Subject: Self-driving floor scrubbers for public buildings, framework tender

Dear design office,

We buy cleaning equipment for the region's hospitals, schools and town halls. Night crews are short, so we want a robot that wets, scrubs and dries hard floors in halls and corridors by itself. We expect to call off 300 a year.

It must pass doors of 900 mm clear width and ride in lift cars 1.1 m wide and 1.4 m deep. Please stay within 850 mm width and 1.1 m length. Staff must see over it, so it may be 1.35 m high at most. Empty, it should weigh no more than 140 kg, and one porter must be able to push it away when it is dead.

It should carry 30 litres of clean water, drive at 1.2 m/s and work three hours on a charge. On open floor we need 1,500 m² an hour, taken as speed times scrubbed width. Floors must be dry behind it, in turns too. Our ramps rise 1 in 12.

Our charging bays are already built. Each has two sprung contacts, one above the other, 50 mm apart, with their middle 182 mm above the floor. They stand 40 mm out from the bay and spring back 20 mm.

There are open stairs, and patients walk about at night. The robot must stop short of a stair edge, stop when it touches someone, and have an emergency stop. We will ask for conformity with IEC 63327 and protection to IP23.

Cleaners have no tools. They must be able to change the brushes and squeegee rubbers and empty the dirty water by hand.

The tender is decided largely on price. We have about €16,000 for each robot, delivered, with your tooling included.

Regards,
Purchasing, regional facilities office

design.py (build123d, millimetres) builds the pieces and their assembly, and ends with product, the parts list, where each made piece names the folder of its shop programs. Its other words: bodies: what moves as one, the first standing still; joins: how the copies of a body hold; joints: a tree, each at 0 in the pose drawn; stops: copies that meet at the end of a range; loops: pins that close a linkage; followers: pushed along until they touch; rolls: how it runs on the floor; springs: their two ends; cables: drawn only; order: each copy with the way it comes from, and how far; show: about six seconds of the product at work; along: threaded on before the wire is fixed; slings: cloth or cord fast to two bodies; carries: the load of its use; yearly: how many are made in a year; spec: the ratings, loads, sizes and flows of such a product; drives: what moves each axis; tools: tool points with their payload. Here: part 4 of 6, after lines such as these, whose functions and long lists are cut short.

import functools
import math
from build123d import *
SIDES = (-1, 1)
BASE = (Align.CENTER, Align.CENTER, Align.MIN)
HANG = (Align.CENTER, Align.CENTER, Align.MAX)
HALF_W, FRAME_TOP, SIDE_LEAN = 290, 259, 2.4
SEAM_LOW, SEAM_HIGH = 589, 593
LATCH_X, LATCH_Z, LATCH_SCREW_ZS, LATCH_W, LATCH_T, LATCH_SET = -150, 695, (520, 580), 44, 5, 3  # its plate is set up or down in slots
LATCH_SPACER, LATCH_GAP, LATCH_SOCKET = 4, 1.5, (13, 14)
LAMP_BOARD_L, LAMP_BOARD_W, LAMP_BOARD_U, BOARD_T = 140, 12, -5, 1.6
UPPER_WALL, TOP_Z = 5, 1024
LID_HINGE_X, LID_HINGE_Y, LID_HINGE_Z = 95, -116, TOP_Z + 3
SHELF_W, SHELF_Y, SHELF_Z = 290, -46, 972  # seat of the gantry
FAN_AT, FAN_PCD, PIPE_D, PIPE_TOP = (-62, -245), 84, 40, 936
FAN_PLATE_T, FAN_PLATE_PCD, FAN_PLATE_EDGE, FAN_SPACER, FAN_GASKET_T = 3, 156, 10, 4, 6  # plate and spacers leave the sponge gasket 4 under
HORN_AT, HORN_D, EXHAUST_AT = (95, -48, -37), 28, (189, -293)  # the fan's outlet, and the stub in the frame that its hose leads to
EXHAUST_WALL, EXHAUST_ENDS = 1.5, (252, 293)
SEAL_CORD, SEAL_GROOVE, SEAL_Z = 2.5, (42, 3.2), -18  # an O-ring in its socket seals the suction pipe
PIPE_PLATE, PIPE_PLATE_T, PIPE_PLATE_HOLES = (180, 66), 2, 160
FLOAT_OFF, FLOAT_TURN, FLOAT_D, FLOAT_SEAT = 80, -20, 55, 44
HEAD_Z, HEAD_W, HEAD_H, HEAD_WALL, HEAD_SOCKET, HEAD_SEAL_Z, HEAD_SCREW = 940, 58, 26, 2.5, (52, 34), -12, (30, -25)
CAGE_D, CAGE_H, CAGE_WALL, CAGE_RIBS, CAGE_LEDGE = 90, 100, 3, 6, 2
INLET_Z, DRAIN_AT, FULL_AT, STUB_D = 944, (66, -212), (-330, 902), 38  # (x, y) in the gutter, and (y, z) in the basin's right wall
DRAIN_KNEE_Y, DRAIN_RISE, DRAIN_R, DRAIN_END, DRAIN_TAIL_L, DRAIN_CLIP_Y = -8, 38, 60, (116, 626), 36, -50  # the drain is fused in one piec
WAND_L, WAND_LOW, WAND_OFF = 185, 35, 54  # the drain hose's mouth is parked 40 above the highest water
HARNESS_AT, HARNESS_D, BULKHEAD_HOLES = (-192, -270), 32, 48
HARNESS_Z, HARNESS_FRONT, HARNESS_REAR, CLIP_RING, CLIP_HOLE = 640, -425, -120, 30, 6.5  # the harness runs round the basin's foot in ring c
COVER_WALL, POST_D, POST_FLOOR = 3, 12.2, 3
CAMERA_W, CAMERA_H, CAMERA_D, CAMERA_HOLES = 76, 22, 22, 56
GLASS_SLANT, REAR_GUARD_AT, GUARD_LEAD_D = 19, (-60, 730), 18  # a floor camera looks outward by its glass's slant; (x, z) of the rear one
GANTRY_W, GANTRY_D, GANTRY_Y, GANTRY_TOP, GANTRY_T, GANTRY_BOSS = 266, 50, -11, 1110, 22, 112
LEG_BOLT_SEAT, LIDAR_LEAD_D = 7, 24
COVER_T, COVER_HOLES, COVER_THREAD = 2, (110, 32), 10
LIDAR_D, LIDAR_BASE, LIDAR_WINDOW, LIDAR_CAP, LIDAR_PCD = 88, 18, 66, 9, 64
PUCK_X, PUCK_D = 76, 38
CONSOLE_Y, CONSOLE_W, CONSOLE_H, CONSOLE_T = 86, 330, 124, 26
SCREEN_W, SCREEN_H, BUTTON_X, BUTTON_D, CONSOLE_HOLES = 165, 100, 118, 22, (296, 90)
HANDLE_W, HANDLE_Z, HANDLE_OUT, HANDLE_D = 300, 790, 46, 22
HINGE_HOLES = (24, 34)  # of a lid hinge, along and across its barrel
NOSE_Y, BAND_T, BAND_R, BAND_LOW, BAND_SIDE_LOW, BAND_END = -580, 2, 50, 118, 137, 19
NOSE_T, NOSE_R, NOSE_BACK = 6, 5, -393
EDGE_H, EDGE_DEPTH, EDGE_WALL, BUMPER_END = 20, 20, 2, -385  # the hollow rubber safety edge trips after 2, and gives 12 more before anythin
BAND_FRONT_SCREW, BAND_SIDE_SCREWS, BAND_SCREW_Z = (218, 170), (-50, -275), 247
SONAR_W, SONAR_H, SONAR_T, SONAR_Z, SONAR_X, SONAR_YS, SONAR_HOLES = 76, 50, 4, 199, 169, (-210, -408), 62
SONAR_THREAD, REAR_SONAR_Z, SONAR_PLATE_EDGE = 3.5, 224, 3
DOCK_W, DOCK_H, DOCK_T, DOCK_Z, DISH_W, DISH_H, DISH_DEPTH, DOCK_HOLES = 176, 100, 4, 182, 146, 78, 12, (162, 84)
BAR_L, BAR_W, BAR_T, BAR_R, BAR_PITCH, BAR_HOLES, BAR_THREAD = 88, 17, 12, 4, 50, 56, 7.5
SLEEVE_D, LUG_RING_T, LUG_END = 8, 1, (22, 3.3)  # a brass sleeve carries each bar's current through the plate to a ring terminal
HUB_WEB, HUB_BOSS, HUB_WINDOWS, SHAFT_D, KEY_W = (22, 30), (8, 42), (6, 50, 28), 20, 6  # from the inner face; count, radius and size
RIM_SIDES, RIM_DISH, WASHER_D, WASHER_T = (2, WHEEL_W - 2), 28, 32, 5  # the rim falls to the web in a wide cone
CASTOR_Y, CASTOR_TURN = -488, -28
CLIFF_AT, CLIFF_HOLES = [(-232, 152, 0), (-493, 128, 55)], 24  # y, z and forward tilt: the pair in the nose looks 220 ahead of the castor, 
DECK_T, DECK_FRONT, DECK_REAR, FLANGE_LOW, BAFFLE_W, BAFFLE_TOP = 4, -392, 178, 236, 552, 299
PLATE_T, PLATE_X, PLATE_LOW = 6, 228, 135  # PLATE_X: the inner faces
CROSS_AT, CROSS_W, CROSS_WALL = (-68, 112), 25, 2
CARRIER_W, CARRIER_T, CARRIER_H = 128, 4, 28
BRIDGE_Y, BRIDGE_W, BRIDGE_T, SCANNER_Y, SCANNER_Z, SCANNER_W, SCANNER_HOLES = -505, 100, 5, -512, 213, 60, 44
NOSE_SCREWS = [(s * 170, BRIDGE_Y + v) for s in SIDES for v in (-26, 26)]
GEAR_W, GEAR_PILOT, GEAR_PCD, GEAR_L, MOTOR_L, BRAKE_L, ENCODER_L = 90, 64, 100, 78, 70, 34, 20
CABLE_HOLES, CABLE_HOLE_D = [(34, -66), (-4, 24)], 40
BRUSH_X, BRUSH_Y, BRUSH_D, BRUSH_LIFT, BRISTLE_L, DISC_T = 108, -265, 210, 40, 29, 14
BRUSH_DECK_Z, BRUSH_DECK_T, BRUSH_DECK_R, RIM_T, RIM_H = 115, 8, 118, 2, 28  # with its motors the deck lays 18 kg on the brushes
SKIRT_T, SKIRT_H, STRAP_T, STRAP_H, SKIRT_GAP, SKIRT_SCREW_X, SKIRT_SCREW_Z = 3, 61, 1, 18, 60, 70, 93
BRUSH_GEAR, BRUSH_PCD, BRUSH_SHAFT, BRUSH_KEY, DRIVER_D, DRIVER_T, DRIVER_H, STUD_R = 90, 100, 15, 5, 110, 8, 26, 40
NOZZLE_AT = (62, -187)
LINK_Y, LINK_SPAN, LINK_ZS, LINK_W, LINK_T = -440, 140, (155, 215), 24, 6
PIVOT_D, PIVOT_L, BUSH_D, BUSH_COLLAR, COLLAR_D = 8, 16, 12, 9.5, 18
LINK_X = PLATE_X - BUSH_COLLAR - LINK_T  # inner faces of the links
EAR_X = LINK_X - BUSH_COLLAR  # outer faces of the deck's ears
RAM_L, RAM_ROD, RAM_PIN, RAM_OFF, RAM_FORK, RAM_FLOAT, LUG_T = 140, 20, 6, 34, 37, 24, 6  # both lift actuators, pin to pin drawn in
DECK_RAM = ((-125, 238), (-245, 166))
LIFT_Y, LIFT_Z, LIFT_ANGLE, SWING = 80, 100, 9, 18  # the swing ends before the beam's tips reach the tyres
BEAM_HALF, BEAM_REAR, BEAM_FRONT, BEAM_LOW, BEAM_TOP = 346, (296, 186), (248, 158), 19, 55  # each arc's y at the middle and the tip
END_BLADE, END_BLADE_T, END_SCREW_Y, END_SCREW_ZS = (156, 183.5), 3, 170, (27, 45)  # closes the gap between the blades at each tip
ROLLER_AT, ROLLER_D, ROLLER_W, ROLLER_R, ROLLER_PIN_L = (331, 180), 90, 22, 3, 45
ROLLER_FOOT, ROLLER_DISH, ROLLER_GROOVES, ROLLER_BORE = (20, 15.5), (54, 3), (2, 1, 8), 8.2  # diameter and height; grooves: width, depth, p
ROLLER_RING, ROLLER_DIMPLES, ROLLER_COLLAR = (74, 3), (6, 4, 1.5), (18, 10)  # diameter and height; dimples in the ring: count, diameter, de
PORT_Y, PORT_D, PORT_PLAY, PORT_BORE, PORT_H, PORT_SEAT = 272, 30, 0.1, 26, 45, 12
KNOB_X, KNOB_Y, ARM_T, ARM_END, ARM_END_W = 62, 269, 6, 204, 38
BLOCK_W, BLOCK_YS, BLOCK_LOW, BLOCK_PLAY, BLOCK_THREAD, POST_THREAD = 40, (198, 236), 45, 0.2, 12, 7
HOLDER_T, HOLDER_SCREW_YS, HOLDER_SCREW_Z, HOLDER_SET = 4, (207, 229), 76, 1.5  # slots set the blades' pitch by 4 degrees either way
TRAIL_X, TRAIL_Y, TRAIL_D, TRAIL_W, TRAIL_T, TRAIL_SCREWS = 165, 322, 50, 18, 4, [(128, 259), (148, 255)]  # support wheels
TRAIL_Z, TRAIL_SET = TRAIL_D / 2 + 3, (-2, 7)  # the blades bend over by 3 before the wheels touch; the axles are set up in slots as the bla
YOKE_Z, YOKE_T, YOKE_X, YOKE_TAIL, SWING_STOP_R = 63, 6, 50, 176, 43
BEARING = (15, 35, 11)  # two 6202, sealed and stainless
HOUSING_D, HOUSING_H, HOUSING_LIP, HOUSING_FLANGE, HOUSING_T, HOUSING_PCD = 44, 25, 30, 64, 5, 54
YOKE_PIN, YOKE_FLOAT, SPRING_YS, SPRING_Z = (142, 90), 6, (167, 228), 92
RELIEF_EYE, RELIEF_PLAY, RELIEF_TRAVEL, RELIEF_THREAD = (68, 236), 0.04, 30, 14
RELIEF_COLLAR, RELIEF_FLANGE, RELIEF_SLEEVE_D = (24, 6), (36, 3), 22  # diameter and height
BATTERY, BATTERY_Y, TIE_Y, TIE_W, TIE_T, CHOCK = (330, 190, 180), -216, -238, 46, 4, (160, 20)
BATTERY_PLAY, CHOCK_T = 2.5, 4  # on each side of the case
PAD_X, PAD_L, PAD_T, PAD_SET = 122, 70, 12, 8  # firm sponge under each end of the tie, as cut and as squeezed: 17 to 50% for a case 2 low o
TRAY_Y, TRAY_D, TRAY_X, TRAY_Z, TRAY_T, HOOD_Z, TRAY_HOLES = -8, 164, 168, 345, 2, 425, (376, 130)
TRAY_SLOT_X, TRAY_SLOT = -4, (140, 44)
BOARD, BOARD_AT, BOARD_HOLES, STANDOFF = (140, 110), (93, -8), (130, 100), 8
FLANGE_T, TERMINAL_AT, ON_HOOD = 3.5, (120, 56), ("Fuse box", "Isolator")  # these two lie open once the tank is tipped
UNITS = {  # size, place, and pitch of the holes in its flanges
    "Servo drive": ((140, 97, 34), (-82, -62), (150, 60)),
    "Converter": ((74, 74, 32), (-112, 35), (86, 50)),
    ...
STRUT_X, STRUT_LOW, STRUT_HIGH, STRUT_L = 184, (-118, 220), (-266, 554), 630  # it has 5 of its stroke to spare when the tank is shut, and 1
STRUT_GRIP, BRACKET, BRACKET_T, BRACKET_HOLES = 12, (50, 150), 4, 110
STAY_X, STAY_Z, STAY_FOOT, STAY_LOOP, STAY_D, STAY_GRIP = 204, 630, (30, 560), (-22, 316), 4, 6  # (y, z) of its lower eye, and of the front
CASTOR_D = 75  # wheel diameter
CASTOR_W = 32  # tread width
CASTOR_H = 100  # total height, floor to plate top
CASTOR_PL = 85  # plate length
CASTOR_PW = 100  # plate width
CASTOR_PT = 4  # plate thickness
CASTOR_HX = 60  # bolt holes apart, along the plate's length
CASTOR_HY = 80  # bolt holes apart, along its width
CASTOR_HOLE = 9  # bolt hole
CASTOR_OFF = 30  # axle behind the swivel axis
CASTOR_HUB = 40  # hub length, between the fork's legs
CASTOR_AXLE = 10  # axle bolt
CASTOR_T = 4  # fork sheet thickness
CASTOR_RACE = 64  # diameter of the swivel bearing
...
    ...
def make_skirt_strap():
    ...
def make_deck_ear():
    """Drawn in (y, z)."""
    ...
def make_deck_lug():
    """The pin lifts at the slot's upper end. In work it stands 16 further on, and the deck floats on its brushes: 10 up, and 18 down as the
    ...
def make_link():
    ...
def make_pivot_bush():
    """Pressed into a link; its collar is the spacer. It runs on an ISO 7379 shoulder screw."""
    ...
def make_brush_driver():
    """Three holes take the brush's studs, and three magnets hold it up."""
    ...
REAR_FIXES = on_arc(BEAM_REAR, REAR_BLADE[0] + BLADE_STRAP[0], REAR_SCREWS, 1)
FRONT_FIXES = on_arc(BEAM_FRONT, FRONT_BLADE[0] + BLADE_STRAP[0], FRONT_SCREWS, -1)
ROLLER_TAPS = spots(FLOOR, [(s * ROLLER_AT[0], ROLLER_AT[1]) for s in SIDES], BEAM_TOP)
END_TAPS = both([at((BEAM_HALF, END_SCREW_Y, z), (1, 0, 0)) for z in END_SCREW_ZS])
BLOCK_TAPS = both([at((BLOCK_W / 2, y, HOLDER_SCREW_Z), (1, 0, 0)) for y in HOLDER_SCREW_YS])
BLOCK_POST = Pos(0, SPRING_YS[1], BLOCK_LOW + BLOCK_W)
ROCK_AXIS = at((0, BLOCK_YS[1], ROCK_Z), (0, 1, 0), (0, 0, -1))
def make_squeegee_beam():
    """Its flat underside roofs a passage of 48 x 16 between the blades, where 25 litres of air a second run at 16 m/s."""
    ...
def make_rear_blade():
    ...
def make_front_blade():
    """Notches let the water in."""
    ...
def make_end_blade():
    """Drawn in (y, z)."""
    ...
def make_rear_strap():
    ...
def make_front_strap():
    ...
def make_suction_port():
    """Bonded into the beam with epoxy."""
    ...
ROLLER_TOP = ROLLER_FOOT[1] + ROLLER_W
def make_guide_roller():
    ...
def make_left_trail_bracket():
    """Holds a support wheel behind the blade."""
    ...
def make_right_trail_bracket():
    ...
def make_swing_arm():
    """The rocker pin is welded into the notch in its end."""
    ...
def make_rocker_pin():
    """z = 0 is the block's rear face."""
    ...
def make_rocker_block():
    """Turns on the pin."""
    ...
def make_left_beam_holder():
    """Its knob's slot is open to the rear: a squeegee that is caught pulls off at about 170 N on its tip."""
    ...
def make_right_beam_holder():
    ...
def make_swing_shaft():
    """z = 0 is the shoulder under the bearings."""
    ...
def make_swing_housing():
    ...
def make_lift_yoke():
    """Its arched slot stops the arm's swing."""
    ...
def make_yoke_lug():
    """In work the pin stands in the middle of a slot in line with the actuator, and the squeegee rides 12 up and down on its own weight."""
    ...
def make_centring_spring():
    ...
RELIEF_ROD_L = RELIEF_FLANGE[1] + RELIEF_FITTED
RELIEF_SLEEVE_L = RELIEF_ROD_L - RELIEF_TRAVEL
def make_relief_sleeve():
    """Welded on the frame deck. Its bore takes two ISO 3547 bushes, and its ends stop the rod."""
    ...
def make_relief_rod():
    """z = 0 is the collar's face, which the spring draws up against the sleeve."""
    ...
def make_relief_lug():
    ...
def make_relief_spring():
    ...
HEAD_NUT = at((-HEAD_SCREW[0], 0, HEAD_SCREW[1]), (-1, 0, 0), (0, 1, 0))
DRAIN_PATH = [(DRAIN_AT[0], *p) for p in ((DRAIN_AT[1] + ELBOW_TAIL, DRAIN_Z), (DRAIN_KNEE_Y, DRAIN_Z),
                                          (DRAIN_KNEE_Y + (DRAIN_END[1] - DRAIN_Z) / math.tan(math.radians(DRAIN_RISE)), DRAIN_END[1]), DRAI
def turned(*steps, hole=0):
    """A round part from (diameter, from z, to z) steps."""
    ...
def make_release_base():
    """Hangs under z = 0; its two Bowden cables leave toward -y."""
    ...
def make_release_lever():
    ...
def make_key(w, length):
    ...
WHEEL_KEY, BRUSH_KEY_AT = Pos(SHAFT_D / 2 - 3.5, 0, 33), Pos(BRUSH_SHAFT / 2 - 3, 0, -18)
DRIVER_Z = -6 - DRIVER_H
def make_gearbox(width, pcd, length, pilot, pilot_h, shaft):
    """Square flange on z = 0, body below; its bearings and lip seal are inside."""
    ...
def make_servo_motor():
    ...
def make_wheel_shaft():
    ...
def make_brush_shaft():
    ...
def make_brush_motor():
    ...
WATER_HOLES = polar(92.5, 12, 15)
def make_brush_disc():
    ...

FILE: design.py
def make_bristles():
    with BuildPart() as tufts:
        add(turned((BRUSH_D - 6, -DISC_T - 1, -DISC_T), hole=96))
        bore(spots(FLOOR, WATER_HOLES, -DISC_T), 6, 1)
        for radius, count in ((BRUSH_D / 2 - 7, 36), (84, 24), (62, 18)):
            with Locations([(x, y, -DISC_T - 1) for x, y in polar(radius, count)]):
                Cone(7, 4, BRISTLE_L - 1, align=HANG)
    return tufts.part


def fork(z, reach):
    """The slot and pin hole of an actuator's eye."""
    add(Solid.make_box(30, LUG_T + 0.6, 2 * reach, Plane((-15, -LUG_T / 2 - 0.3, z - reach))), mode=Mode.SUBTRACT)
    bore([at((0, 15, z), (0, 1, 0))], RAM_PIN + 0.05, 30)


def make_actuator_case():
    with BuildPart() as case:
        with BuildSketch(Plane.XY.offset(14)):
            with Locations((-RAM_OFF / 2, 0)):
                SlotCenterToCenter(RAM_OFF, 38)
        extrude(amount=26)
        fillet(case.edges().filter_by(Plane.XY), 2.5)
        with BuildSketch(Plane.XZ):
            SlotCenterPoint((0, 7), (0, 0), RAM_ROD)
        extrude(amount=RAM_ROD / 2, both=True)
        add([turned((30, 39, RAM_L - 28)), Pos(-RAM_OFF, 0) * turned((32, 39, 94))])
        bore([Pos(0, 0, RAM_L)], RAM_ROD + 0.2, RAM_L - 40)
        fork(0, 13.5)
    return case.part


def make_actuator_rod():
    with BuildPart() as rod:
        add(turned((RAM_ROD, 40, RAM_L + 9)))
        fork(RAM_L, RAM_FORK)
    return rod.part


def strut_eye():
    """Ten thick, its pin along y."""
    with BuildPart() as eye:
        with BuildSketch(Plane.XZ):
            SlotCenterPoint((0, 7), (0, 0), 16)
            Circle(PIVOT_D / 2 + 0.05, mode=Mode.SUBTRACT)
        extrude(amount=5, both=True)
    return eye.part


STRUT_SHUT = math.dist(STRUT_LOW, STRUT_HIGH)


def make_strut_tube():
    with BuildPart() as tube:
        add([strut_eye(), turned((18, 20, 320))])
        bore([Pos(0, 0, 320)], 8.1, 295)
    return tube.part


def make_strut_rod():
    with BuildPart() as rod:
        add([strut_eye(), turned((8, 20, 335))])
    return rod.part


def make_trail_wheel():
    d, width, hub = TRAIL_D, TRAIL_W, 24.6
    with BuildPart() as wheel:
        Cylinder(d / 2, width)
        fillet(wheel.edges().filter_by(GeomType.CIRCLE), 4)
        add([turned((0.7 * d, width / 4, width)), turned((0.7 * d, -width, -width / 4))], mode=Mode.SUBTRACT)
        Cylinder(9, hub)
        Hole(PIVOT_D / 2 + 0.1)
    return wheel.part


def make_camera():
    """Its glass is z = 0; two screws pass through it from side to side."""
    with BuildPart() as camera:
        with BuildSketch():
            RectangleRounded(CAMERA_W, CAMERA_H, 4)
        extrude(amount=-CAMERA_D)
        bore(spots(FLOOR, [(x, 0) for x in (-17, 0, 17)]), 8, 1.5)
        bore(CAMERA_SCREWS, 3.2, CAMERA_H)
    return camera.part


def make_floor_camera():
    """Its glass is slanted toward +y."""
    slant = CAMERA_H / 2 * math.tan(math.radians(GLASS_SLANT))
    glass = Pos(0, 0, slant) * Rot(-GLASS_SLANT, 0, 0)
    with BuildPart() as camera:
        with BuildSketch(Plane.XY.offset(-CAMERA_D)):
            RectangleRounded(CAMERA_W, CAMERA_H, 4)
        extrude(amount=2 * CAMERA_D)
        split(bisect_by=Plane(glass), keep=Keep.BOTTOM)
        bore(spots(glass, [(x, 0) for x in (-17, 0, 17)]), 8, 1.5)
        bore(CAMERA_SCREWS, 3.2, CAMERA_H)
    return camera.part

def make_sonar():
    with BuildPart() as sonar:
        extrude(slot(SONAR_W, SONAR_H), amount=SONAR_T)
        fillet(sonar.edges().group_by(Axis.Z)[-1], 3)
        extrude(slot(SONAR_W - 26, SONAR_H - 18), amount=-20)
        with Locations([(s * 14, 0, SONAR_T) for s in SIDES]):  # sender and receiver
            Cone(8, 11, 3, align=HANG, mode=Mode.SUBTRACT)
        bore(spots(FLOOR, [(s * SONAR_HOLES / 2, 0) for s in SIDES], down=True), 3, SONAR_THREAD)
    return sonar.part


def make_cliff_sensor():
    with BuildPart() as sensor:
        with Locations((0, -28, 0)):
            Box(44, 76, 3, align=BASE)
        with Locations((0, -46, 0)):
            Box(44, 40, 38, align=BASE)
        fillet(sensor.edges().group_by(Axis.Z)[-1], 8)
        bore([at((0, -66, 20), (0, -1, 0))], 18, 2)
        bore(spots(FLOOR, [(s * CLIFF_HOLES / 2, 0) for s in SIDES], 3), 4.5, 3)
    return sensor.part


def make_lidar_base():
    with BuildPart() as base:
        Cylinder(LIDAR_D / 2, LIDAR_BASE, align=BASE)
        bore(spots(FLOOR, polar(LIDAR_PCD / 2, 4, 45), down=True), 4, 8)
    return base.part


def make_lidar_cap():
    with BuildPart() as cap:
        Cylinder(LIDAR_D / 2, LIDAR_CAP, align=BASE)
        chamfer(cap.edges().sort_by(Axis.Z)[-1], 5, 11)
    return cap.part


def make_low_lidar():
    with BuildPart() as lidar:
        with BuildSketch():
            RectangleRounded(SCANNER_W, SCANNER_W, 6)
        extrude(amount=52)
        add(turned((56, 52, 80), (50, 80, 84)))
        bore(spots(FLOOR, grid(SCANNER_HOLES, SCANNER_HOLES), down=True), 4, 8)
    return lidar.part


def make_handle():
    with BuildPart() as handle:
        with Locations([(s * HANDLE_W / 2, 0, 0) for s in SIDES]):
            Cylinder(HANDLE_D / 2 + 3, HANDLE_OUT + HANDLE_D / 2 + 3, align=BASE)
        fillet(handle.edges().group_by(Axis.Z)[-1], 6)
        with Locations((0, 0, HANDLE_OUT)):
            Cylinder(HANDLE_D / 2, HANDLE_W, rotation=(0, 90, 0))
        seats = spots(FLOOR, [(s * HANDLE_W / 2, 0) for s in SIDES], 12)
        bore(seats, 11, 0, lead=60)
        bore(seats, 6.6, 12)
    return handle.part


def make_drain_cuff():
    """The rigid end of the drain hose with its cap, and a clip for the handle's bar, which is the x axis."""
    with BuildPart() as cuff:
        add(at((0, 0, WAND_OFF), (0, 1, 0)) * turned((44, -WAND_LOW, WAND_L - 8), (50, WAND_L - 8, WAND_L + 8)))
        with BuildSketch(Plane.YZ):
            Circle(HANDLE_D / 2 + 3)
            Rectangle(14, WAND_OFF, align=(Align.CENTER, Align.MIN))
            Circle(HANDLE_D / 2, mode=Mode.SUBTRACT)
            with Locations((0, -12)):
                Rectangle(HANDLE_D - 1, 24, mode=Mode.SUBTRACT)
        extrude(amount=10, both=True)
    return cuff.part


def make_hinge_leaf(way):
    """way 1: the fixed leaf with the pin; -1: the moving one with the friction barrel."""
    axis, rise = at((0, 0, LID_HINGE_Z - TOP_Z), (1, 0, 0)), LID_HINGE_Z - TOP_Z
    with BuildPart() as leaf:
        with Locations((0, way * 15, 0)):
            Box(40, 20, 2.5, align=BASE)
        for low, high in ((-20, -10.1), (10.1, 20)) if way > 0 else ((-10, 10),):
            add(axis * turned((2 * rise, low, high)))
            with Locations(((low + high) / 2, way * 3, 0)):
                Box(high - low, 6, 2.5, align=BASE)
        add(axis * turned((4, -20, 20)), mode=Mode.ADD if way > 0 else Mode.SUBTRACT)
        bore(spots(FLOOR, [(s * HINGE_HOLES[0] / 2, way * HINGE_HOLES[1] / 2) for s in SIDES], 2.5), 4.5, 3)
    return leaf.part


def make_fan():
    with BuildPart() as fan:
        add(turned((130, -52, 0), (96, -70, -52), (84, -124, -70)))
        fillet(fan.edges().filter_by(GeomType.CIRCLE).group_by(SortBy.RADIUS)[-1], 6)
        bore([FLOOR], PIPE_D - 4, 26)
        horn = at(HORN_AT, (1, 0, 0))
        add(horn * turned((HORN_D, -HORN_AT[0], 0)))
        bore([horn], HORN_D - 3, 45)
        bore(spots(FLOOR, polar(FAN_PCD / 2, 3)), 5, 12)
    return fan.part


def make_battery():
    with BuildPart() as battery:
        Box(*BATTERY, align=BASE)
        fillet(battery.edges().filter_by(Axis.Z), 8)
        fillet(battery.edges().group_by(Axis.Z)[-1], 4)
        with Locations([(s * TERMINAL_AT[0], TERMINAL_AT[1], BATTERY[2]) for s in SIDES]):  # M8 terminals under their boots
            Cylinder(13, 16, align=BASE)
    return battery.part


def make_unit(name):
    """A cased unit on a foot plate, with cooling ribs and a row of sockets on top."""
    (w, d, h), _, holes = UNITS[name]
    with BuildPart() as unit:
        with Locations((0, 0, FLANGE_T)):
            Box(holes[0] + 10, holes[1] + 10, FLANGE_T - 1, align=HANG)
        with GridLocations(*holes, 2, 2):
            Cylinder(4.5, 1, align=BASE)
        with Locations((0, 0, h)):
            Box(w, d, h - 2, align=HANG)
        if name in ("Pump", "Valve", "Contactor", "Charge diode", "Precharge resistor"):
            fillet(unit.edges().filter_by(Axis.Y).group_by(Axis.Z)[-1], min(w, h) / 2 - 4)
        elif name == "Isolator":
            with Locations((0, 0, h)):  # its knob
                Cylinder(w / 2 - 4, 6, align=BASE)
                Box(10, d - 10, 22, align=BASE)
        elif name == "Fuse box":
            with Locations((0, 0, h)):  # its gasketed lid
                Box(w + 3, d + 3, 12)
            fillet(unit.edges().group_by(Axis.Z)[-1], 4)
        else:
            with Locations((0, 0, h)):
                with GridLocations(10, 1, w // 10 - 1, 1):
                    Box(5, d - 40, 8, mode=Mode.SUBTRACT)
            with Locations((0, d / 2 - 10, h)):
                with GridLocations(22, 1, w // 24, 1):
                    Box(16, 10, 2, mode=Mode.SUBTRACT)
        bore(spots(FLOOR, grid(*holes), FLANGE_T), 4.5, FLANGE_T)
    return unit.part


def make_screen():
    with BuildPart() as screen:
        with BuildSketch():
            RectangleRounded(SCREEN_W, SCREEN_H, 5)
        extrude(amount=2.5)
        Box(SCREEN_W - 10, SCREEN_H - 10, 18, align=HANG)
    return screen.part


def make_key_switch():
    with BuildPart() as switch:
        add(turned((BUTTON_D, -44, 0), (29, 0, 9)))
        with Locations((0, 0, 9)):
            Box(2.5, 20, 22, align=BASE)
    return switch.part


def make_safety_edge():
    """A hollow rubber profile with sealed ends; the switching strip lies inside."""
    x, y = HALF_W - BAND_T, NOSE_Y + BAND_T
    with BuildPart() as edge:
        for w, mode in ((0, Mode.ADD), (EDGE_WALL, Mode.SUBTRACT)):
            with BuildLine() as path:
                FilletPolyline((x, BUMPER_END - w), (x, y), (-x, y), (-x, BUMPER_END - w), radius=BAND_R - BAND_T)
            with BuildSketch(Plane((x, BUMPER_END - w, 0), x_dir=(1, 0, 0), z_dir=(0, -1, 0))):
                half = EDGE_H / 2 - w
                add(outline([(w, -half), (EDGE_DEPTH - w, -half, half - 1), (EDGE_DEPTH - w, half, half - 1), (w, half)]))
            sweep(path=path.wire(), mode=mode)
    return edge.part


def make_bulkhead_connector():
    with BuildPart() as connector:
        with BuildSketch():
            SlotOverall(BULKHEAD_HOLES + 12, HARNESS_D + 4, rotation=90)
            with GridLocations(1, BULKHEAD_HOLES, 1, 2):
                Circle(2.15, mode=Mode.SUBTRACT)
        extrude(amount=POST_FLOOR)
        add(turned((HARNESS_D - 1, -14, 30)))
    return connector.part


def make_ball():
    with BuildPart() as ball:
        Sphere(FLOAT_D / 2)
    return ball.part


def make_filler_cap():
    with BuildPart() as cap:
        add(turned((62, 8, 28)))
        add(turned((50, 8, 24)), mode=Mode.SUBTRACT)
        with PolarLocations(33, 12):
            Hole(4)
    return cap.part


def make_castor_plate():
    with BuildPart() as plate:
        with Locations((0, 0, -CASTOR_PT / 2)):
            Box(CASTOR_PL, CASTOR_PW, CASTOR_PT)
        fillet(plate.edges().filter_by(Axis.Z), 2.5 * CASTOR_PT)
        with GridLocations(CASTOR_HX, CASTOR_HY, 2, 2):
            Hole(CASTOR_HOLE / 2)
        with Locations((0, 0, -CASTOR_PT)):  # upper ball race
            Cone(0.36 * CASTOR_RACE, 0.46 * CASTOR_RACE, 0.45 * CASTOR_RH, rotation=(180, 0, 0), align=BASE)
        floor = CASTOR_PT + CASTOR_RH + CASTOR_T
        with Locations((0, 0, -floor / 2 - 0.2)):  # king pin, riveted under the fork
            Cylinder(CASTOR_AXLE / 2 + 1, floor + 0.4 - CASTOR_PT)
        with Locations((0, 0, -floor - 0.2)):
            Cone(0.8 * CASTOR_AXLE + 1, 0.6 * CASTOR_AXLE, 0.3 * CASTOR_AXLE, rotation=(180, 0, 0), align=BASE)
        Cylinder(0.8 * CASTOR_AXLE, CASTOR_PT, mode=Mode.SUBTRACT)  # the pin's head lies sunk in the plate
    return plate.part


def make_castor_fork():
    top, axle = -CASTOR_PT - CASTOR_RH, CASTOR_D / 2 - CASTOR_H
    with BuildPart() as fork:
        with BuildSketch(Plane.YZ):  # bent sheet: a crown and two legs
            with Locations((0, top - CASTOR_H)):
                RectangleRounded(CASTOR_HUB + 2 * CASTOR_T, 2 * CASTOR_H, 2.5 * CASTOR_T)
                RectangleRounded(CASTOR_HUB, 2 * CASTOR_H - 2 * CASTOR_T, 1.5 * CASTOR_T, mode=Mode.SUBTRACT)
        extrude(amount=2 * CASTOR_D, both=True)
        with BuildSketch(Plane.XZ):  # outline from the side
            with Locations((-CASTOR_OFF, axle)):
                Circle(1.3 * CASTOR_AXLE)
            with Locations((0, top - CASTOR_RH / 2)):
                Rectangle(CASTOR_RACE, CASTOR_RH)
            make_hull()
        extrude(amount=CASTOR_D, both=True, mode=Mode.INTERSECT)
        with Locations((0, 0, top)):  # lower ball race
            Cone(CASTOR_RACE / 2, 0.46 * CASTOR_RACE, 0.5 * CASTOR_RH, align=BASE)
        with Locations((0, 0, top)):
            Cylinder(CASTOR_AXLE / 2 + 1.1, 3 * CASTOR_RH, mode=Mode.SUBTRACT)
        with Locations(Location((-CASTOR_OFF, 0, axle), (90, 0, 0))):
            Cylinder(CASTOR_AXLE / 2, CASTOR_HUB + 2 * CASTOR_T + 1.6 * CASTOR_AXLE)
        for side in (-1, 1):  # bolt head and nut
            with BuildSketch(Plane((-CASTOR_OFF, side * (CASTOR_HUB / 2 + CASTOR_T), axle), (1, 0, 0), (0, side, 0))):
                RegularPolygon(0.8 * CASTOR_AXLE, 6, major_radius=False)
            extrude(amount=0.65 * CASTOR_AXLE)
    return fork.part


def make_castor_wheel():
    with BuildPart() as wheel:
        with Locations(Location((-CASTOR_OFF, 0, CASTOR_D / 2 - CASTOR_H), (90, 0, 0))):
            Cylinder(CASTOR_D / 2, CASTOR_W)
        fillet(wheel.edges().filter_by(GeomType.CIRCLE), 0.16 * CASTOR_W)
        for side in (-1, 1):
            with Locations(Location((-CASTOR_OFF, side * CASTOR_W / 2, CASTOR_D / 2 - CASTOR_H), (90, 0, 0))):
                Cylinder(0.38 * CASTOR_D, 0.06 * CASTOR_W, mode=Mode.SUBTRACT)  # the rim lies in from the tread
                Cylinder(0.33 * CASTOR_D, 0.6 * CASTOR_W, mode=Mode.SUBTRACT)
        with Locations(Location((-CASTOR_OFF, 0, CASTOR_D / 2 - CASTOR_H), (90, 0, 0))):
            Cylinder(0.9 * CASTOR_AXLE + 2, CASTOR_HUB - 0.4)
            Cylinder(CASTOR_AXLE / 2 + 0.1, 2 * CASTOR_HUB, mode=Mode.SUBTRACT)
    return wheel.part


def make_stop_body():
    with BuildPart() as body:
        Cylinder(STOP_COLLAR / 2, STOP_COLLAR_H, align=BASE)
        fillet(body.edges().group_by(Axis.Z)[-1], 1.2)
        Cylinder(STOP_D / 2, STOP_MAX_PANEL + STOP_NUT_H + 2, rotation=(180, 0, 0), align=BASE)
        with Locations((0, 0, STOP_COLLAR_H)):
            Cylinder(0.41 * STOP_D + 0.15, 2 * STOP_TRAVEL + 2, mode=Mode.SUBTRACT)  # the head's stem slides here
    return body.part


def make_stop_head():
    with BuildPart() as head:
        with Locations((0, 0, STOP_RISE - STOP_HEAD_H / 2)):
            Cylinder(STOP_HEAD / 2, STOP_HEAD_H)
        fillet(head.edges().group_by(Axis.Z)[-1], 0.5 * STOP_HEAD_H)
        fillet(head.edges().group_by(Axis.Z)[0], 1.5)
        with Locations((0, 0, STOP_COLLAR_H - 0.8)):
            Cylinder(0.41 * STOP_D, STOP_RISE - STOP_COLLAR_H - 2, align=BASE)
        with BuildSketch(Plane.XY.offset(STOP_RISE)):  # arrows that show the way to turn
            for a in (0, 120, 240):
                SlotArc(CenterArc((0, 0), 0.19 * STOP_HEAD, a, 60), 0.035 * STOP_HEAD)
            with PolarLocations(0.19 * STOP_HEAD, 3):
                RegularPolygon(0.07 * STOP_HEAD, 3, rotation=30)
        extrude(amount=-0.7, mode=Mode.SUBTRACT)
    return head.part


def make_stop_nut():
    with BuildPart() as nut:
        with Locations((0, 0, -STOP_PANEL - STOP_NUT_H / 2)):
            Cylinder(STOP_NUT / 2, STOP_NUT_H)
            with PolarLocations(STOP_NUT / 2, 12):
                Cylinder(0.05 * STOP_NUT, STOP_NUT_H, mode=Mode.SUBTRACT)
            Cylinder(STOP_D / 2, STOP_NUT_H, mode=Mode.SUBTRACT)
    return nut.part


def make_stop_contacts():
    top = -STOP_MAX_PANEL - STOP_NUT_H - 2
    with BuildPart() as contacts:
        with Locations((0, 0, top - 3)):
            Box(STOP_COLLAR, STOP_COLLAR, 6)  # coupling on the body's end
        fillet(contacts.edges().filter_by(Axis.Z), 2)
        with Locations((0, 0, (top - 6 - STOP_DEEP) / 2)):
            with GridLocations(STOP_BLOCK_W, 0, STOP_BLOCKS, 1):
                Box(STOP_BLOCK_W - 0.3, STOP_BLOCK_L, STOP_DEEP + top - 6)
        with GridLocations(STOP_BLOCK_W, STOP_BLOCK_L, STOP_BLOCKS, 2):
            with Locations((0, 0, 8 - STOP_DEEP)):
                Box(4.5, 12, 4.5, mode=Mode.SUBTRACT)  # the wire goes in at the block's end
        with GridLocations(STOP_BLOCK_W, STOP_BLOCK_L - 10, STOP_BLOCKS, 2):
            with Locations((0, 0, -STOP_DEEP)):
                Cylinder(STOP_SCREW / 2 + 0.5, 6, mode=Mode.SUBTRACT)
            with Locations((0, 0, 2.2 - STOP_DEEP)):
                Cylinder(STOP_SCREW / 2, 2.4)  # terminal screw, sunk
            with Locations((0, 0, 1 - STOP_DEEP)):
                Box(STOP_SCREW, 1, 1.6, mode=Mode.SUBTRACT)
    return contacts.part


# ---------------------------------------------------------------- Where the copies stand

def lifted(places, z):
    return [p * Pos(0, 0, z) for p in places]


def behind(places, grip):
    """Where the nuts lie, for screws whose heads lie at the places."""
    return [p * Pos(0, 0, -grip) * Rot(180, 0, 0) for p in places]


def upright(x, y=0, z=0):
    """For a flat piece drawn in (y, z), whose thickness starts at x."""
    return at((x, y, z), (1, 0, 0), (0, 1, 0))


LINKS = [at((x, LINK_Y, z), (1, 0, 0), (0, LINK_SPAN, BRUSH_LIFT / 2)) for x in (-LINK_X - LINK_T, LINK_X) for z in LINK_ZS]
HANGER_X = YOKE_X + BUSH_COLLAR
DECK_RAM_AT, SQUEEGEE_RAM_AT = between(*DECK_RAM), between(*SQUEEGEE_RAM)
RAMS = [DECK_RAM_AT, SQUEEGEE_RAM_AT]
RODS = [DECK_RAM_AT, SQUEEGEE_RAM_AT * Pos(0, 0, SQUEEGEE_OUT)]
RAM_EYES = [p * at((0, RAM_ROD / 2, z), (0, 1, 0)) for case, rod in zip(RAMS, RODS) for p, z in ((case, 0), (rod, RAM_L))]
DRIVERS = lifted(BRUSHES, DRIVER_Z)
CASTOR_FORK = CASTOR * Rot(0, 0, CASTOR_TURN)
ROLLERS = on_each([RAISED], ROLLER_TAPS)
TRAIL_WASHERS = on_each([RAISED], both([at((TRAIL_X + 6, TRAIL_Y, TRAIL_Z), (1, 0, 0))]))
TRAIL_AXLES = lifted(TRAIL_WASHERS, 1.6)
FLOAT_HEAD = Pos(*FAN_AT, HEAD_Z) * Rot(0, 0, FLOAT_TURN)
CAGE = FLOAT_HEAD * Pos(FLOAT_OFF, 0)
FLOAT_REST = CAGE * Pos(0, 0, CAGE_WALL - CAGE_H + FLOAT_D / 2)
BUTTONS = spots(CONSOLE, [(s * BUTTON_X, 0) for s in SIDES], CONSOLE_T)
BARS = spots(DOCK, [(0, s * BAR_PITCH / 2) for s in SIDES], DOCK_T - DISH_DEPTH)
BOARD_Z = TRAY_Z + TRAY_T + STANDOFF
FAN_SEAT = Pos(*FAN_AT, SEAM_HIGH - FAN_SPACER - FAN_PLATE_T)
DRAIN_TAIL = at(DRAIN_PATH[-1], (0, 1, 0), (-1, 0, 0))
DRAIN_MOUTH = DRAIN_TAIL * Pos(0, 0, DRAIN_TAIL_L)
RELIEF_TOP = RELIEF * Pos(0, 0, RELIEF_ROD_L)
SUCTION_PORT = RAISED * Pos(0, PORT_Y, BEAM_TOP + PORT_H)
BAR_SCREWS, TERMINALS = (spots(DOCK, [(x * BAR_HOLES / 2, s * BAR_PITCH / 2) for s in SIDES], DOCK_T - DISH_DEPTH - COVER_WALL, down=True) for x in SIDES)
PIVOTS = (both([at((PLATE_X - PIVOT_L, LINK_Y, z), (-1, 0, 0)) for z in LINK_ZS]) + both([at((EAR_X + PIVOT_L, LINK_END_Y, z), (1, 0, 0)) for z in LINK_END_ZS])
          + both([at((YOKE_X + PIVOT_L, LIFT_Y, LIFT_Z), (1, 0, 0))]))
STRUT_PIVOTS = [at((STRUT_X + STRUT_GRIP, *STRUT_LOW), (1, 0, 0)), at((STRUT_X, *STRUT_HIGH), (-1, 0, 0))]
PLUNGER = LATCH_SEAT * Pos(0, 0, LATCH_GAP + PLUNGER_THREAD)
HORN, EXHAUST = FAN_SEAT * at(HORN_AT, (1, 0, 0), (0, -1, 0)), Pos(*EXHAUST_AT, EXHAUST_ENDS[1])
PIPE_MOUTH = at(PIPE_END, SUCTION_WAY, (-1, 0, 0))
END_WASHERS = lifted(on_each([RAISED], END_TAPS), END_BLADE_T)
SKIRT_SCREWS = lifted(on_each([BRUSH_DECK], SKIRT_FIXES), SKIRT_T + STRAP_T)
SPRING_ENDS = [(RAISED * Pos(0, y, SPRING_Z)).position for y in (SPRING_YS[0] + 2.5, SPRING_YS[1] - 2.5)]

# Small parts that go in along their own z: name, what is bought, places. Screws that have no lock nut go in with medium threadlocker, unless they cut into plastic or are turned by hand.
SMALL = {
    "Tank insert": ("blind brass insert for rotational moulding, knurled and grooved, M8", TANK_INSERTS),
    "Shell insert": ("blind brass insert for rotational moulding, knurled and grooved, M6", SHELL_INSERTS + LOWER_INSERTS[6]),
    "Hinge insert": ("blind brass insert for rotational moulding, knurled and grooved, M4", HINGE_INSERTS + LID_INSERTS),
    "Tank washer": ("large washer ISO 7093, 8.4 x 24 x 2", lifted(TANK_INSERTS, DECK_T)),
    "Tank bolt": ("ISO4762 M8x20", lifted(TANK_INSERTS, DECK_T + 2)),
    "Latch spacer": (f"stainless spacer 6.4 x 20 x {LATCH_SPACER}", LATCH_INSERTS),
    "Latch screw": ("ISO7380 M6x20", lifted(LATCH_INSERTS, LATCH_SPACER + LATCH_T)),
    "Latch nut": ("thin lock nut M20x1.5, stainless", [LATCH * Pos(0, 0, LATCH_SPACER + LATCH_T)]),
    "Tank switch": ("sealed snap-in plunger switch with rubber boot, for a 12 mm hole, 24 V 2 A", [TANK_SWITCH]),
    "Level switch": ("capacitive level switch 12 V 0.1 W, open collector, in a snap-in rubber seal for a 16 mm hole", [FULL, EMPTY]),
    "Drain plug": ("spin-weld boss with screw plug, for a 16 mm hole", SUMPS),
    "Breather": ("push-in membrane vent for an 8 mm hole", [BREATHER]),
    "Lamp plug": ("sealed two-pole plug and snap-in socket, 10 mm", spots(FLOOR, LAMP_PLUGS, FRAME_TOP)),
    "Pipe seal": (f"ORING {STUB_D}x{SEAL_CORD}", behind([INLET], -SEAL_Z)),
    "Pipe screw": ("ISO7380 M6x12", lifted(PIPE_INSERTS, PIPE_PLATE_T)),
    "Gantry bolt": ("ISO4762 M6x140", lifted(GANTRY_INSERTS, GANTRY_TOP - LEG_BOLT_SEAT - SHELF_Z)),
    "Handle screw": ("ISO4762 M6x25", lifted(HANDLE_INSERTS, 12)),
    "Bracket screw": ("ISO7380 M6x14", lifted(STRUT_INSERTS, BRACKET_T)),
    "Hinge screw": ("ISO7380 M4x8", lifted(HINGE_INSERTS + LID_INSERTS, 2.5)),
    "Cover insert": ("blind brass insert for rotational moulding, knurled and grooved, M4", COVER_INSERTS + PANEL_INSERTS),
    "Cover screw": ("ISO7380 M4x8", lifted(COVER_INSERTS + PANEL_INSERTS, POST_FLOOR)),
    "Lens insert": ("blind brass insert for rotational moulding, knurled and grooved, M3", LAMP_INSERTS),
    "Lens screw": ("ISO7380 M3x6", lifted(LAMP_INSERTS, 2)),
    "Camera screw": ("TAPPING 2.9x32", on_each([CAMERAS[0], *CAMERAS[2:]], CAMERA_SCREWS)),
    "Camera insert": ("blind brass insert for rotational moulding, knurled and grooved, M3", CAMERA_INSERTS),
    "Front camera screw": ("ISO7380 M3x25", on_each([CAMERAS[1]], CAMERA_SCREWS)),
    "Lidar screw": ("ISO7380 M4x30", spots(GANTRY, polar(LIDAR_PCD / 2, 4, 45), -GANTRY_T - COVER_T, down=True)),
    "Duct screw": ("ISO7380 M4x10", spots(GANTRY, grid(*COVER_HOLES), -GANTRY_T - COVER_T, down=True)),
    "Fan insert": ("blind brass insert for rotational moulding, knurled and grooved, M5", FAN_INSERTS),
    "Fan spacer": (f"stainless spacer 5.3 x 12 x {FAN_SPACER}", FAN_INSERTS),
    "Fan plate screw": ("ISO7380 M5x14", lifted(FAN_INSERTS, FAN_SPACER + FAN_PLATE_T)),
    "Fan screw": ("ISO7380 M5x10", spots(FAN_SEAT, polar(FAN_PCD / 2, 3), FAN_PLATE_T)),
    "Head seal": (f"ORING {PIPE_D}x{SEAL_CORD}", behind([FLOAT_HEAD], -HEAD_SEAL_Z)),
    "Head insert": ("INSERT M5x7", [FLOAT_HEAD * HEAD_NUT]),
    "Head screw": ("wing screw DIN 316 M5x12, stainless", lifted([FLOAT_HEAD * HEAD_NUT], PIPE_D / 2 + 12 - HEAD_SCREW[0])),
    "Vacuum switch": ("vacuum switch 1 kPa, 12 V 0.1 W, open collector, in a snap-in rubber seal for a 16 mm hole", [VACUUM]),
    "Drain clip": ("snap-in pipe clip 40 mm, for an M6 screw", [DRAIN_CLIP]),
    "Drain clip screw": ("ISO7380 M6x14", lifted([DRAIN_CLIP], 5)),
    "Harness clip": (f"push-mount stand-off harness clip, {CLIP_RING} mm locking ring, for a {CLIP_HOLE} mm hole", HARNESS_CLIPS),
    "Guard screw": ("ISO7380 M3x25", lifted(GUARD_INSERTS, CAMERA_H)),
    "Stay screw": (f"shoulder screw 8 x {STAY_GRIP}, M6, ISO 7379", lifted(STAY_ENDS, STAY_GRIP)),
    "Relief bush": ("wrapped composite bush 12 x 14 x 10", [RELIEF * Pos(0, 0, WRAPPED_BUSH_L) * Rot(180, 0, 0), RELIEF * Pos(0, 0, RELIEF_SLEEVE_L - WRAPPED_BUSH_L - 0.5)]),
    "Relief screw": ("ISO7380 M8x16", lifted([RELIEF_TOP], WASHER_T)),
    "Roller collar": (f"stainless spacer 8.4 x {ROLLER_COLLAR[0]} x {ROLLER_COLLAR[1]}", lifted(ROLLERS, ROLLER_TOP - ROLLER_DISH[1] + 0.2)),
    "Band screw": ("ISO7380 M5x8", BAND_SCREWS),
    "Band nut": ("CLINCH M5", BAND_NUTS),
    "Sonar screw": ("ISO7380 M3x5", on_each(SONARS + REAR_SONARS, spots(FLOOR, [(s * SONAR_HOLES / 2, 0) for s in SIDES], -BAND_T, down=True))),
    "Dock screw": ("ISO7380 M3x6", spots(DOCK, grid(*DOCK_HOLES), 2)),
    "Dock nut": ("CLINCH M3", spots(DOCK, grid(*DOCK_HOLES), -BAND_T, down=True)),
    "Contact screw": ("ISO7380 M5x8", BAR_SCREWS),
    "Contact sleeve": (f"brass spacer 5.3 x {SLEEVE_D} x {COVER_WALL}", TERMINALS),
    "Ring terminal": ("tinned copper cable lug for an M5 screw and 6 mm2", TERMINALS),
    "Terminal screw": ("ISO7380 M5x10", lifted(TERMINALS, LUG_RING_T)),
    "Nose screw": ("ISO7380 M4x10", spots(FLOOR, NOSE_SCREWS, FRAME_TOP)),
    "Scanner screw": ("ISO7380 M4x10", SCANNER_SCREWS),
    "Cradle screw": ("ISO7380 M4x8", CRADLE_SCREWS),
    "Cliff screw": ("ISO7380 M4x10", CLIFF_SCREWS),

    "Castor bolt": ("ISO7380 M8x20", spots(CASTOR, grid(CASTOR_HX, CASTOR_HY), CARRIER_T)),
    "Castor nut": ("ISO7040 M8", spots(CASTOR, grid(CASTOR_HX, CASTOR_HY), -CASTOR_PT, down=True)),
    "Gearbox screw": ("ISO4762 M6x16", on_each(AXLES, spots(FLOOR, polar(GEAR_PCD / 2, 4, 45), PLATE_T))),
    "Wheel bolt": ("ISO4762 M8x20", lifted(WHEELS, HUB_BOSS[1] + WASHER_T)),
    "Unit screw": ("ISO7380 M4x8", [p for name in UNITS for p in UNIT_SCREWS[name]]),
    "Bay screw": ("ISO7380 M6x12", TIE_SCREWS + TRAY_SCREWS),
    "Bay nut": ("CLINCH M6", BAY_NUTS),
    "Hood nut": ("CLINCH M4", HOOD_NUTS),
    "Release screw": ("ISO7380 M4x8", RELEASE_SCREWS),
    "Edge grommet": (f"rubber edge grommet for a {TRAY_SLOT[0]} x {TRAY_SLOT[1]} slot in 2 mm sheet",
                     [at((TRAY_SLOT_X, TRAY_Y, TRAY_Z), (0, 0, 1), (0, 1, 0))]),
    "Computer standoff": (f"STANDOFF M4x{STANDOFF + TRAY_T}", [p * Pos(0, 0, -FLANGE_T - STANDOFF - TRAY_T) for p in UNIT_SCREWS["Computer"]]),
    "Board standoff": (f"STANDOFF M3x{STANDOFF + TRAY_T}", spots(FLOOR, BOARD_POSTS, TRAY_Z)),
    "Board screw": ("ISO7380 M3x8", spots(FLOOR, BOARD_POSTS, BOARD_Z + BOARD_T)),
    "Motor screw": ("ISO4762 M6x20", on_each(BRUSHES, spots(FLOOR, polar(BRUSH_PCD / 2, 4, 45), -BRUSH_DECK_T, down=True))),
    "Driver screw": ("ISO4762 M6x16", on_each(DRIVERS, spots(FLOOR, [(0, 0)], -2, down=True))),
    "Driver washer": ("large washer DIN 440, 6.6 x 22 x 2", on_each(DRIVERS, spots(FLOOR, [(0, 0)], down=True))),
    "Brush magnet": ("MAGNET 20x5", on_each(DRIVERS, spots(FLOOR, polar(STUD_R, 3, 60), 5, down=True))),
    "Skirt screw": ("ISO7380 M4x12", SKIRT_SCREWS),
    "Skirt nut": ("ISO10511 M4", behind(SKIRT_SCREWS, STRAP_T + SKIRT_T + RIM_T)),
    "Nozzle": ("nozzle M10x1 with push-in socket for 8 mm tube", spots(FLOOR, [(s * NOZZLE_AT[0], NOZZLE_AT[1]) for s in SIDES], BRUSH_DECK_Z)),
    "Pivot screw": ("shoulder screw 8 x 16, M6, ISO 7379", PIVOTS),
    "Jam nut": ("ISO4035 M6", behind(PIVOTS, PIVOT_L + LUG_T) + behind(STRUT_PIVOTS, STRUT_GRIP + LUG_T)),
    "Actuator pin": ("stainless headed pin 6 mm, grip 20, grooved for a DIN 6799 clip", RAM_EYES),
    "Actuator clip": ("DIN6799 5", on_each(RAM_EYES, spots(FLOOR, [(0, 0)], -RAM_ROD - 0.3, down=True))),
    "Strut screw": ("shoulder screw 8 x 12, M6, ISO 7379", STRUT_PIVOTS),
    "Roller screw": (f"shoulder screw 8 x {ROLLER_PIN_L}, M6, ISO 7379", lifted(ROLLERS, ROLLER_PIN_L)),
    "Trail screw": ("shoulder screw 8 x 25, M6, ISO 7379", lifted(TRAIL_AXLES, 25)),
    "Trail washer": ("ISO7089 M6", TRAIL_WASHERS),
    "Trail nut": ("ISO4032 M6", behind(TRAIL_WASHERS, TRAIL_T)),
    "End blade washer": ("ISO7089 M4", END_WASHERS),
    "End blade screw": ("low knurled screw DIN 653 M4x12, stainless", lifted(END_WASHERS, 0.8)),
    "Holder screw": ("ISO4762 M6x14", lifted(on_each([RAISED], BLOCK_TAPS), HOLDER_T)),
    "Rocker clip": ("DIN6799 12", [RAISED * ROCK_AXIS * Pos(0, 0, BLOCK_PLAY)]),
    "Trail bracket screw": ("ISO7380 M5x12", spots(RAISED, [(s * x, y) for s in SIDES for x, y in TRAIL_SCREWS], BEAM_TOP + TRAIL_T)),
    "Wing screw": ("wing screw DIN 316 M5x12, stainless", on_each([RAISED], REAR_FIXES + FRONT_FIXES)),
    "Star knob": ("star knob 40, M8x20 stud, DIN 6336", spots(RAISED, [(s * KNOB_X, KNOB_Y) for s in SIDES], BEAM_TOP + HOLDER_T)),
    "Housing screw": ("ISO4762 M4x10", spots(SWING_AXIS, polar(HOUSING_PCD / 2, 4, 45), HOUSING_T)),
    "Swing washer": ("thick washer 8.4 x 20 x 4, stainless", [SWING_AXIS * Pos(0, 0, 2 * BEARING[2])]),
    "Swing nut": ("ISO7040 M8", [SWING_AXIS * Pos(0, 0, 2 * BEARING[2] + 4)]),
    "Stop screw": ("ISO4762 M8x12", spots(RAISED, [(0, LIFT_Y + SWING_STOP_R)], BEAM_TOP + ARM_T)),
    "Spring post": ("spring anchor post M5, 8 mm hexagon base", [RAISED * BLOCK_POST]),
    "Long spring post": ("long spring anchor post M5, 8 mm hexagon base", [RAISED * Pos(0, SPRING_YS[0], YOKE_Z + YOKE_T)]),
    "Buffer": ("push-in rubber buffer 20 x 4, for an 8 mm hole", BUFFER_SEATS),
    "Deck grommet": ("rubber grommet for a 40 mm hole in 4 mm sheet", spots(FLOOR, CABLE_HOLES, FRAME_TOP)),
    "Loom clip": ("nylon P-clip for a 20 mm bundle and an M4 screw", LOOM_SCREWS),
    "Loom screw": ("ISO7380 M4x6", LOOM_SCREWS),
    "Exhaust cuff": ("rubber hose cuff 28 mm with stainless worm clip", [HORN, EXHAUST]),
    "Hose cuff": ("rubber hose cuff 38 mm with stainless worm clip", [PIPE_MOUTH, DRAIN_MOUTH, SUCTION_PORT]),
    "Lead bush": ("push-in rubber cable seal for a 6 mm hole", [BUMPER_LEAD]),
    "Aerial": ("puck aerial 38 mm, 4G and Wi-Fi, M10 stud", spots(GANTRY, [(s * PUCK_X, 0) for s in SIDES])),
    "Key nut": ("panel nut M22x1.5", spots(BUTTONS[1], [(0, 0)], -COVER_WALL, down=True)),
}


def copies(name, shape):
    return [p * shape for p in SMALL[name][1]]


def each(places, shape):
    return [p * shape for p in places]


BUSHES = (both([at((LINK_X + LINK_T, LINK_Y, z), (-1, 0, 0)) for z in LINK_ZS]) + both([at((LINK_X, LINK_END_Y, z), (1, 0, 0)) for z in LINK_END_ZS])
          + both([at((HANGER_X, LIFT_Y, LIFT_Z), (1, 0, 0))]))

if __name__ == "__main__":
    assembly = Compound(children=[
        FLOOR * make_frame_deck(),  # Frame deck-1
        *each([upright(-PLATE_X - PLATE_T), upright(PLATE_X)], make_side_plate()),  # Side plate
        Pos(0, *CROSS_AT) * make_cross_tube(),  # Cross tube-1
        CASTOR * make_castor_carrier(),  # Castor carrier-1
        FLOOR * make_nose_bridge(),  # Nose bridge-1
        FLOOR * make_lidar_cradle(),  # Lidar cradle-1
        *each([at((s * BAND_FRONT_SCREW[0], NOSE_Y + BAND_T + LUG_T, BAND_FRONT_SCREW[1]), (0, -1, 0), (s, 0, 0)) for s in SIDES], make_band_lug()),  # Band lug
        upright(-LUG_T / 2, *DECK_RAM[0]) * make_actuator_lug(),  # Actuator lug-1
        RELIEF * make_relief_sleeve(),  # Relief sleeve-1
        RELIEF * make_relief_rod(),  # Relief rod-1
        upright(-LUG_T / 2, *RELIEF_EYE) * make_relief_lug(),  # Relief lug-1
        RELIEF * Pos(0, 0, RELIEF_FLANGE[1]) * make_relief_spring(),  # Relief spring-1
        *each(lifted(REAR_SONARS, -BAND_T), make_sonar_plate()),  # Sonar plate
        *each([upright(STRUT_X - LUG_T, *STRUT_LOW), upright(STRUT_X + STRUT_GRIP, *STRUT_HIGH)], make_strut_lug()),  # Strut lug
        Pos(*EXHAUST_AT) * make_exhaust_stub(),  # Exhaust stub-1
        *each([upright(x, LIFT_Y, LIFT_Z) for x in (-HANGER_X - LUG_T, HANGER_X)], make_squeegee_hanger()),  # Squeegee hanger
        *each([at((0, BATTERY_Y + CHOCK_T / 2 + s * ((BATTERY[1] + CHOCK_T) / 2 + BATTERY_PLAY), FRAME_TOP), (0, -1, 0), (1, 0, 0)) for s in SIDES], make_battery_chock()),  # Battery chock
        FLOOR * make_band(),  # Band-1
        FLOOR * make_bumper(),  # Bumper-1
        Pos(0, 0, BUMPER_Z) * make_safety_edge(),  # Bumper switch-1
        Pos(0, 0, FRAME_TOP - NOSE_T) * make_nose_plate(),  # Nose plate-1
        DOCK * make_charging_plate(),  # Charging plate-1
        *each(BARS, make_contact_bar()),  # Contact bar
        *each(SONARS + REAR_SONARS, make_sonar()),  # Sonar
        *each(CLIFFS, make_cliff_sensor()),  # Cliff sensor
        Pos(0, SCANNER_Y, SCANNER_Z) * make_low_lidar(),  # Low lidar-1
        CASTOR * make_castor_plate(),  # Castor plate-1
        CASTOR_FORK * make_castor_fork(),  # Castor fork-1
        CASTOR_FORK * make_castor_wheel(),  # Castor wheel-1
        *each(AXLES, make_gearbox(GEAR_W, GEAR_PCD, GEAR_L, GEAR_PILOT, PLATE_T - 1, 25)),  # Wheel gearbox
        *each(AXLES, make_servo_motor()),  # Wheel motor
        *each(lifted(AXLES, -GEAR_L - MOTOR_L), turned((74, -BRAKE_L, 0))),  # Wheel brake
        *each(lifted(AXLES, -GEAR_L - MOTOR_L - BRAKE_L), turned((58, -ENCODER_L, 0))),  # Wheel encoder
        *each(AXLES, make_wheel_shaft()),  # Wheel shaft
        *each(on_each(AXLES, [WHEEL_KEY]), make_key(KEY_W, 25)),  # Wheel key
        *each(WHEELS, make_wheel_hub()),  # Wheel hub
        *each(WHEELS, make_tyre()),  # Tyre
        *each(lifted(WHEELS, HUB_BOSS[1]) + [RELIEF_TOP], make_end_washer()),  # End washer
        RELEASE * make_release_base(),  # Brake release base-1
        RELEASE * make_release_lever(),  # Brake release lever-1
        BRUSH_DECK * make_brush_deck(),  # Brush deck-1
        BRUSH_DECK * make_deck_rim(),  # Deck rim-1
        BRUSH_DECK * make_skirt(),  # Skirt-1
        BRUSH_DECK * make_skirt_strap(),  # Skirt strap-1
        *each([upright(-EAR_X), upright(EAR_X - LUG_T)], make_deck_ear()),  # Deck ear
        upright(-LUG_T / 2) * make_deck_lug(),  # Deck lug-1
        *each(LINKS, make_link()),  # Link
        *each(BUSHES, make_pivot_bush()),  # Pivot bush
        *each([p * Rot(180, 0, 0) for p in BRUSHES], make_gearbox(BRUSH_GEAR, BRUSH_PCD, 62, 40, 3, 20)),  # Brush gearbox
        *each(BRUSHES, make_brush_motor()),  # Brush motor
        *each(BRUSHES, make_brush_shaft()),  # Brush shaft
        *each(on_each(BRUSHES, [BRUSH_KEY_AT]), make_key(BRUSH_KEY, 18)),  # Brush key
        *each(DRIVERS, make_brush_driver()),  # Brush driver
        *each(DRIVERS, make_brush_disc()),  # Brush disc
        *each(DRIVERS, make_bristles()),  # Bristles
        *each(RAMS, make_actuator_case()),  # Actuator case
        *each(RODS, make_actuator_rod()),  # Actuator rod
        RAISED * make_lift_yoke(),  # Lift yoke-1
        RAISED * upright(-LUG_T / 2) * make_yoke_lug(),  # Yoke lug-1
        SWING_AXIS * make_swing_housing(),  # Swing housing-1
        *each([SWING_AXIS, SWING_AXIS * Pos(0, 0, BEARING[2])], turned((BEARING[1], 0, BEARING[2]), hole=22)),  # Bearing outer ring
        *each([SWING_AXIS, SWING_AXIS * Pos(0, 0, BEARING[2])], turned((21.4, 0, BEARING[2]), hole=BEARING[0])),  # Bearing inner ring
        SWING_AXIS * make_swing_shaft(),  # Swing shaft-1
        RAISED * Pos(0, 0, BEAM_TOP) * make_swing_arm(),  # Swing arm-1
        RAISED * ROCK_AXIS * make_rocker_pin(),  # Rocker pin-1
        RAISED * make_rocker_block(),  # Rocker block-1
        RAISED * make_left_beam_holder(),  # Left beam holder-1
        RAISED * make_right_beam_holder(),  # Right beam holder-1
        at(SPRING_ENDS[0], SPRING_ENDS[1] - SPRING_ENDS[0]) * make_centring_spring(),  # Centring spring-1
        RAISED * make_squeegee_beam(),  # Squeegee beam-1
        RAISED * make_rear_blade(),  # Rear blade-1
        RAISED * make_front_blade(),  # Front blade-1
        *each([RAISED * upright(x) for x in (-BEAM_HALF - END_BLADE_T, BEAM_HALF)], make_end_blade()),  # End blade
        RAISED * make_rear_strap(),  # Rear strap-1
        RAISED * make_front_strap(),  # Front strap-1
        RAISED * Pos(0, PORT_Y, BEAM_TOP) * make_suction_port(),  # Suction port-1
        *each(lifted(ROLLERS, 0.2), make_guide_roller()),  # Guide roller
        RAISED * make_left_trail_bracket(),  # Left trail bracket-1
        RAISED * make_right_trail_bracket(),  # Right trail bracket-1
        *each(lifted(TRAIL_AXLES, 12.5), make_trail_wheel()),  # Trail wheel
        Pos(0, BATTERY_Y, FRAME_TOP) * make_battery(),  # Battery-1
        Pos(0, TIE_Y, FRAME_TOP) * make_battery_tie(),  # Battery tie-1
        *each([Pos(s * PAD_X, TIE_Y, FRAME_TOP + BATTERY[2] + (PAD_SET - PAD_T) / 2) for s in SIDES], make_battery_pad()),  # Battery pad
        FLOOR * make_electronics_tray(),  # Electronics tray-1
        FLOOR * make_electronics_hood(),  # Electronics hood-1
        Pos(*BOARD_AT, BOARD_Z) * make_control_board(),  # Control board-1
        UNIT_AT["Servo drive"] * make_unit("Servo drive"),  # Servo drive-1
        UNIT_AT["Converter"] * make_unit("Converter"),  # Converter-1
        UNIT_AT["Contactor"] * make_unit("Contactor"),  # Contactor-1
        UNIT_AT["Second contactor"] * make_unit("Contactor"),  # Contactor-2
        UNIT_AT["Precharge resistor"] * make_unit("Precharge resistor"),  # Precharge resistor-1
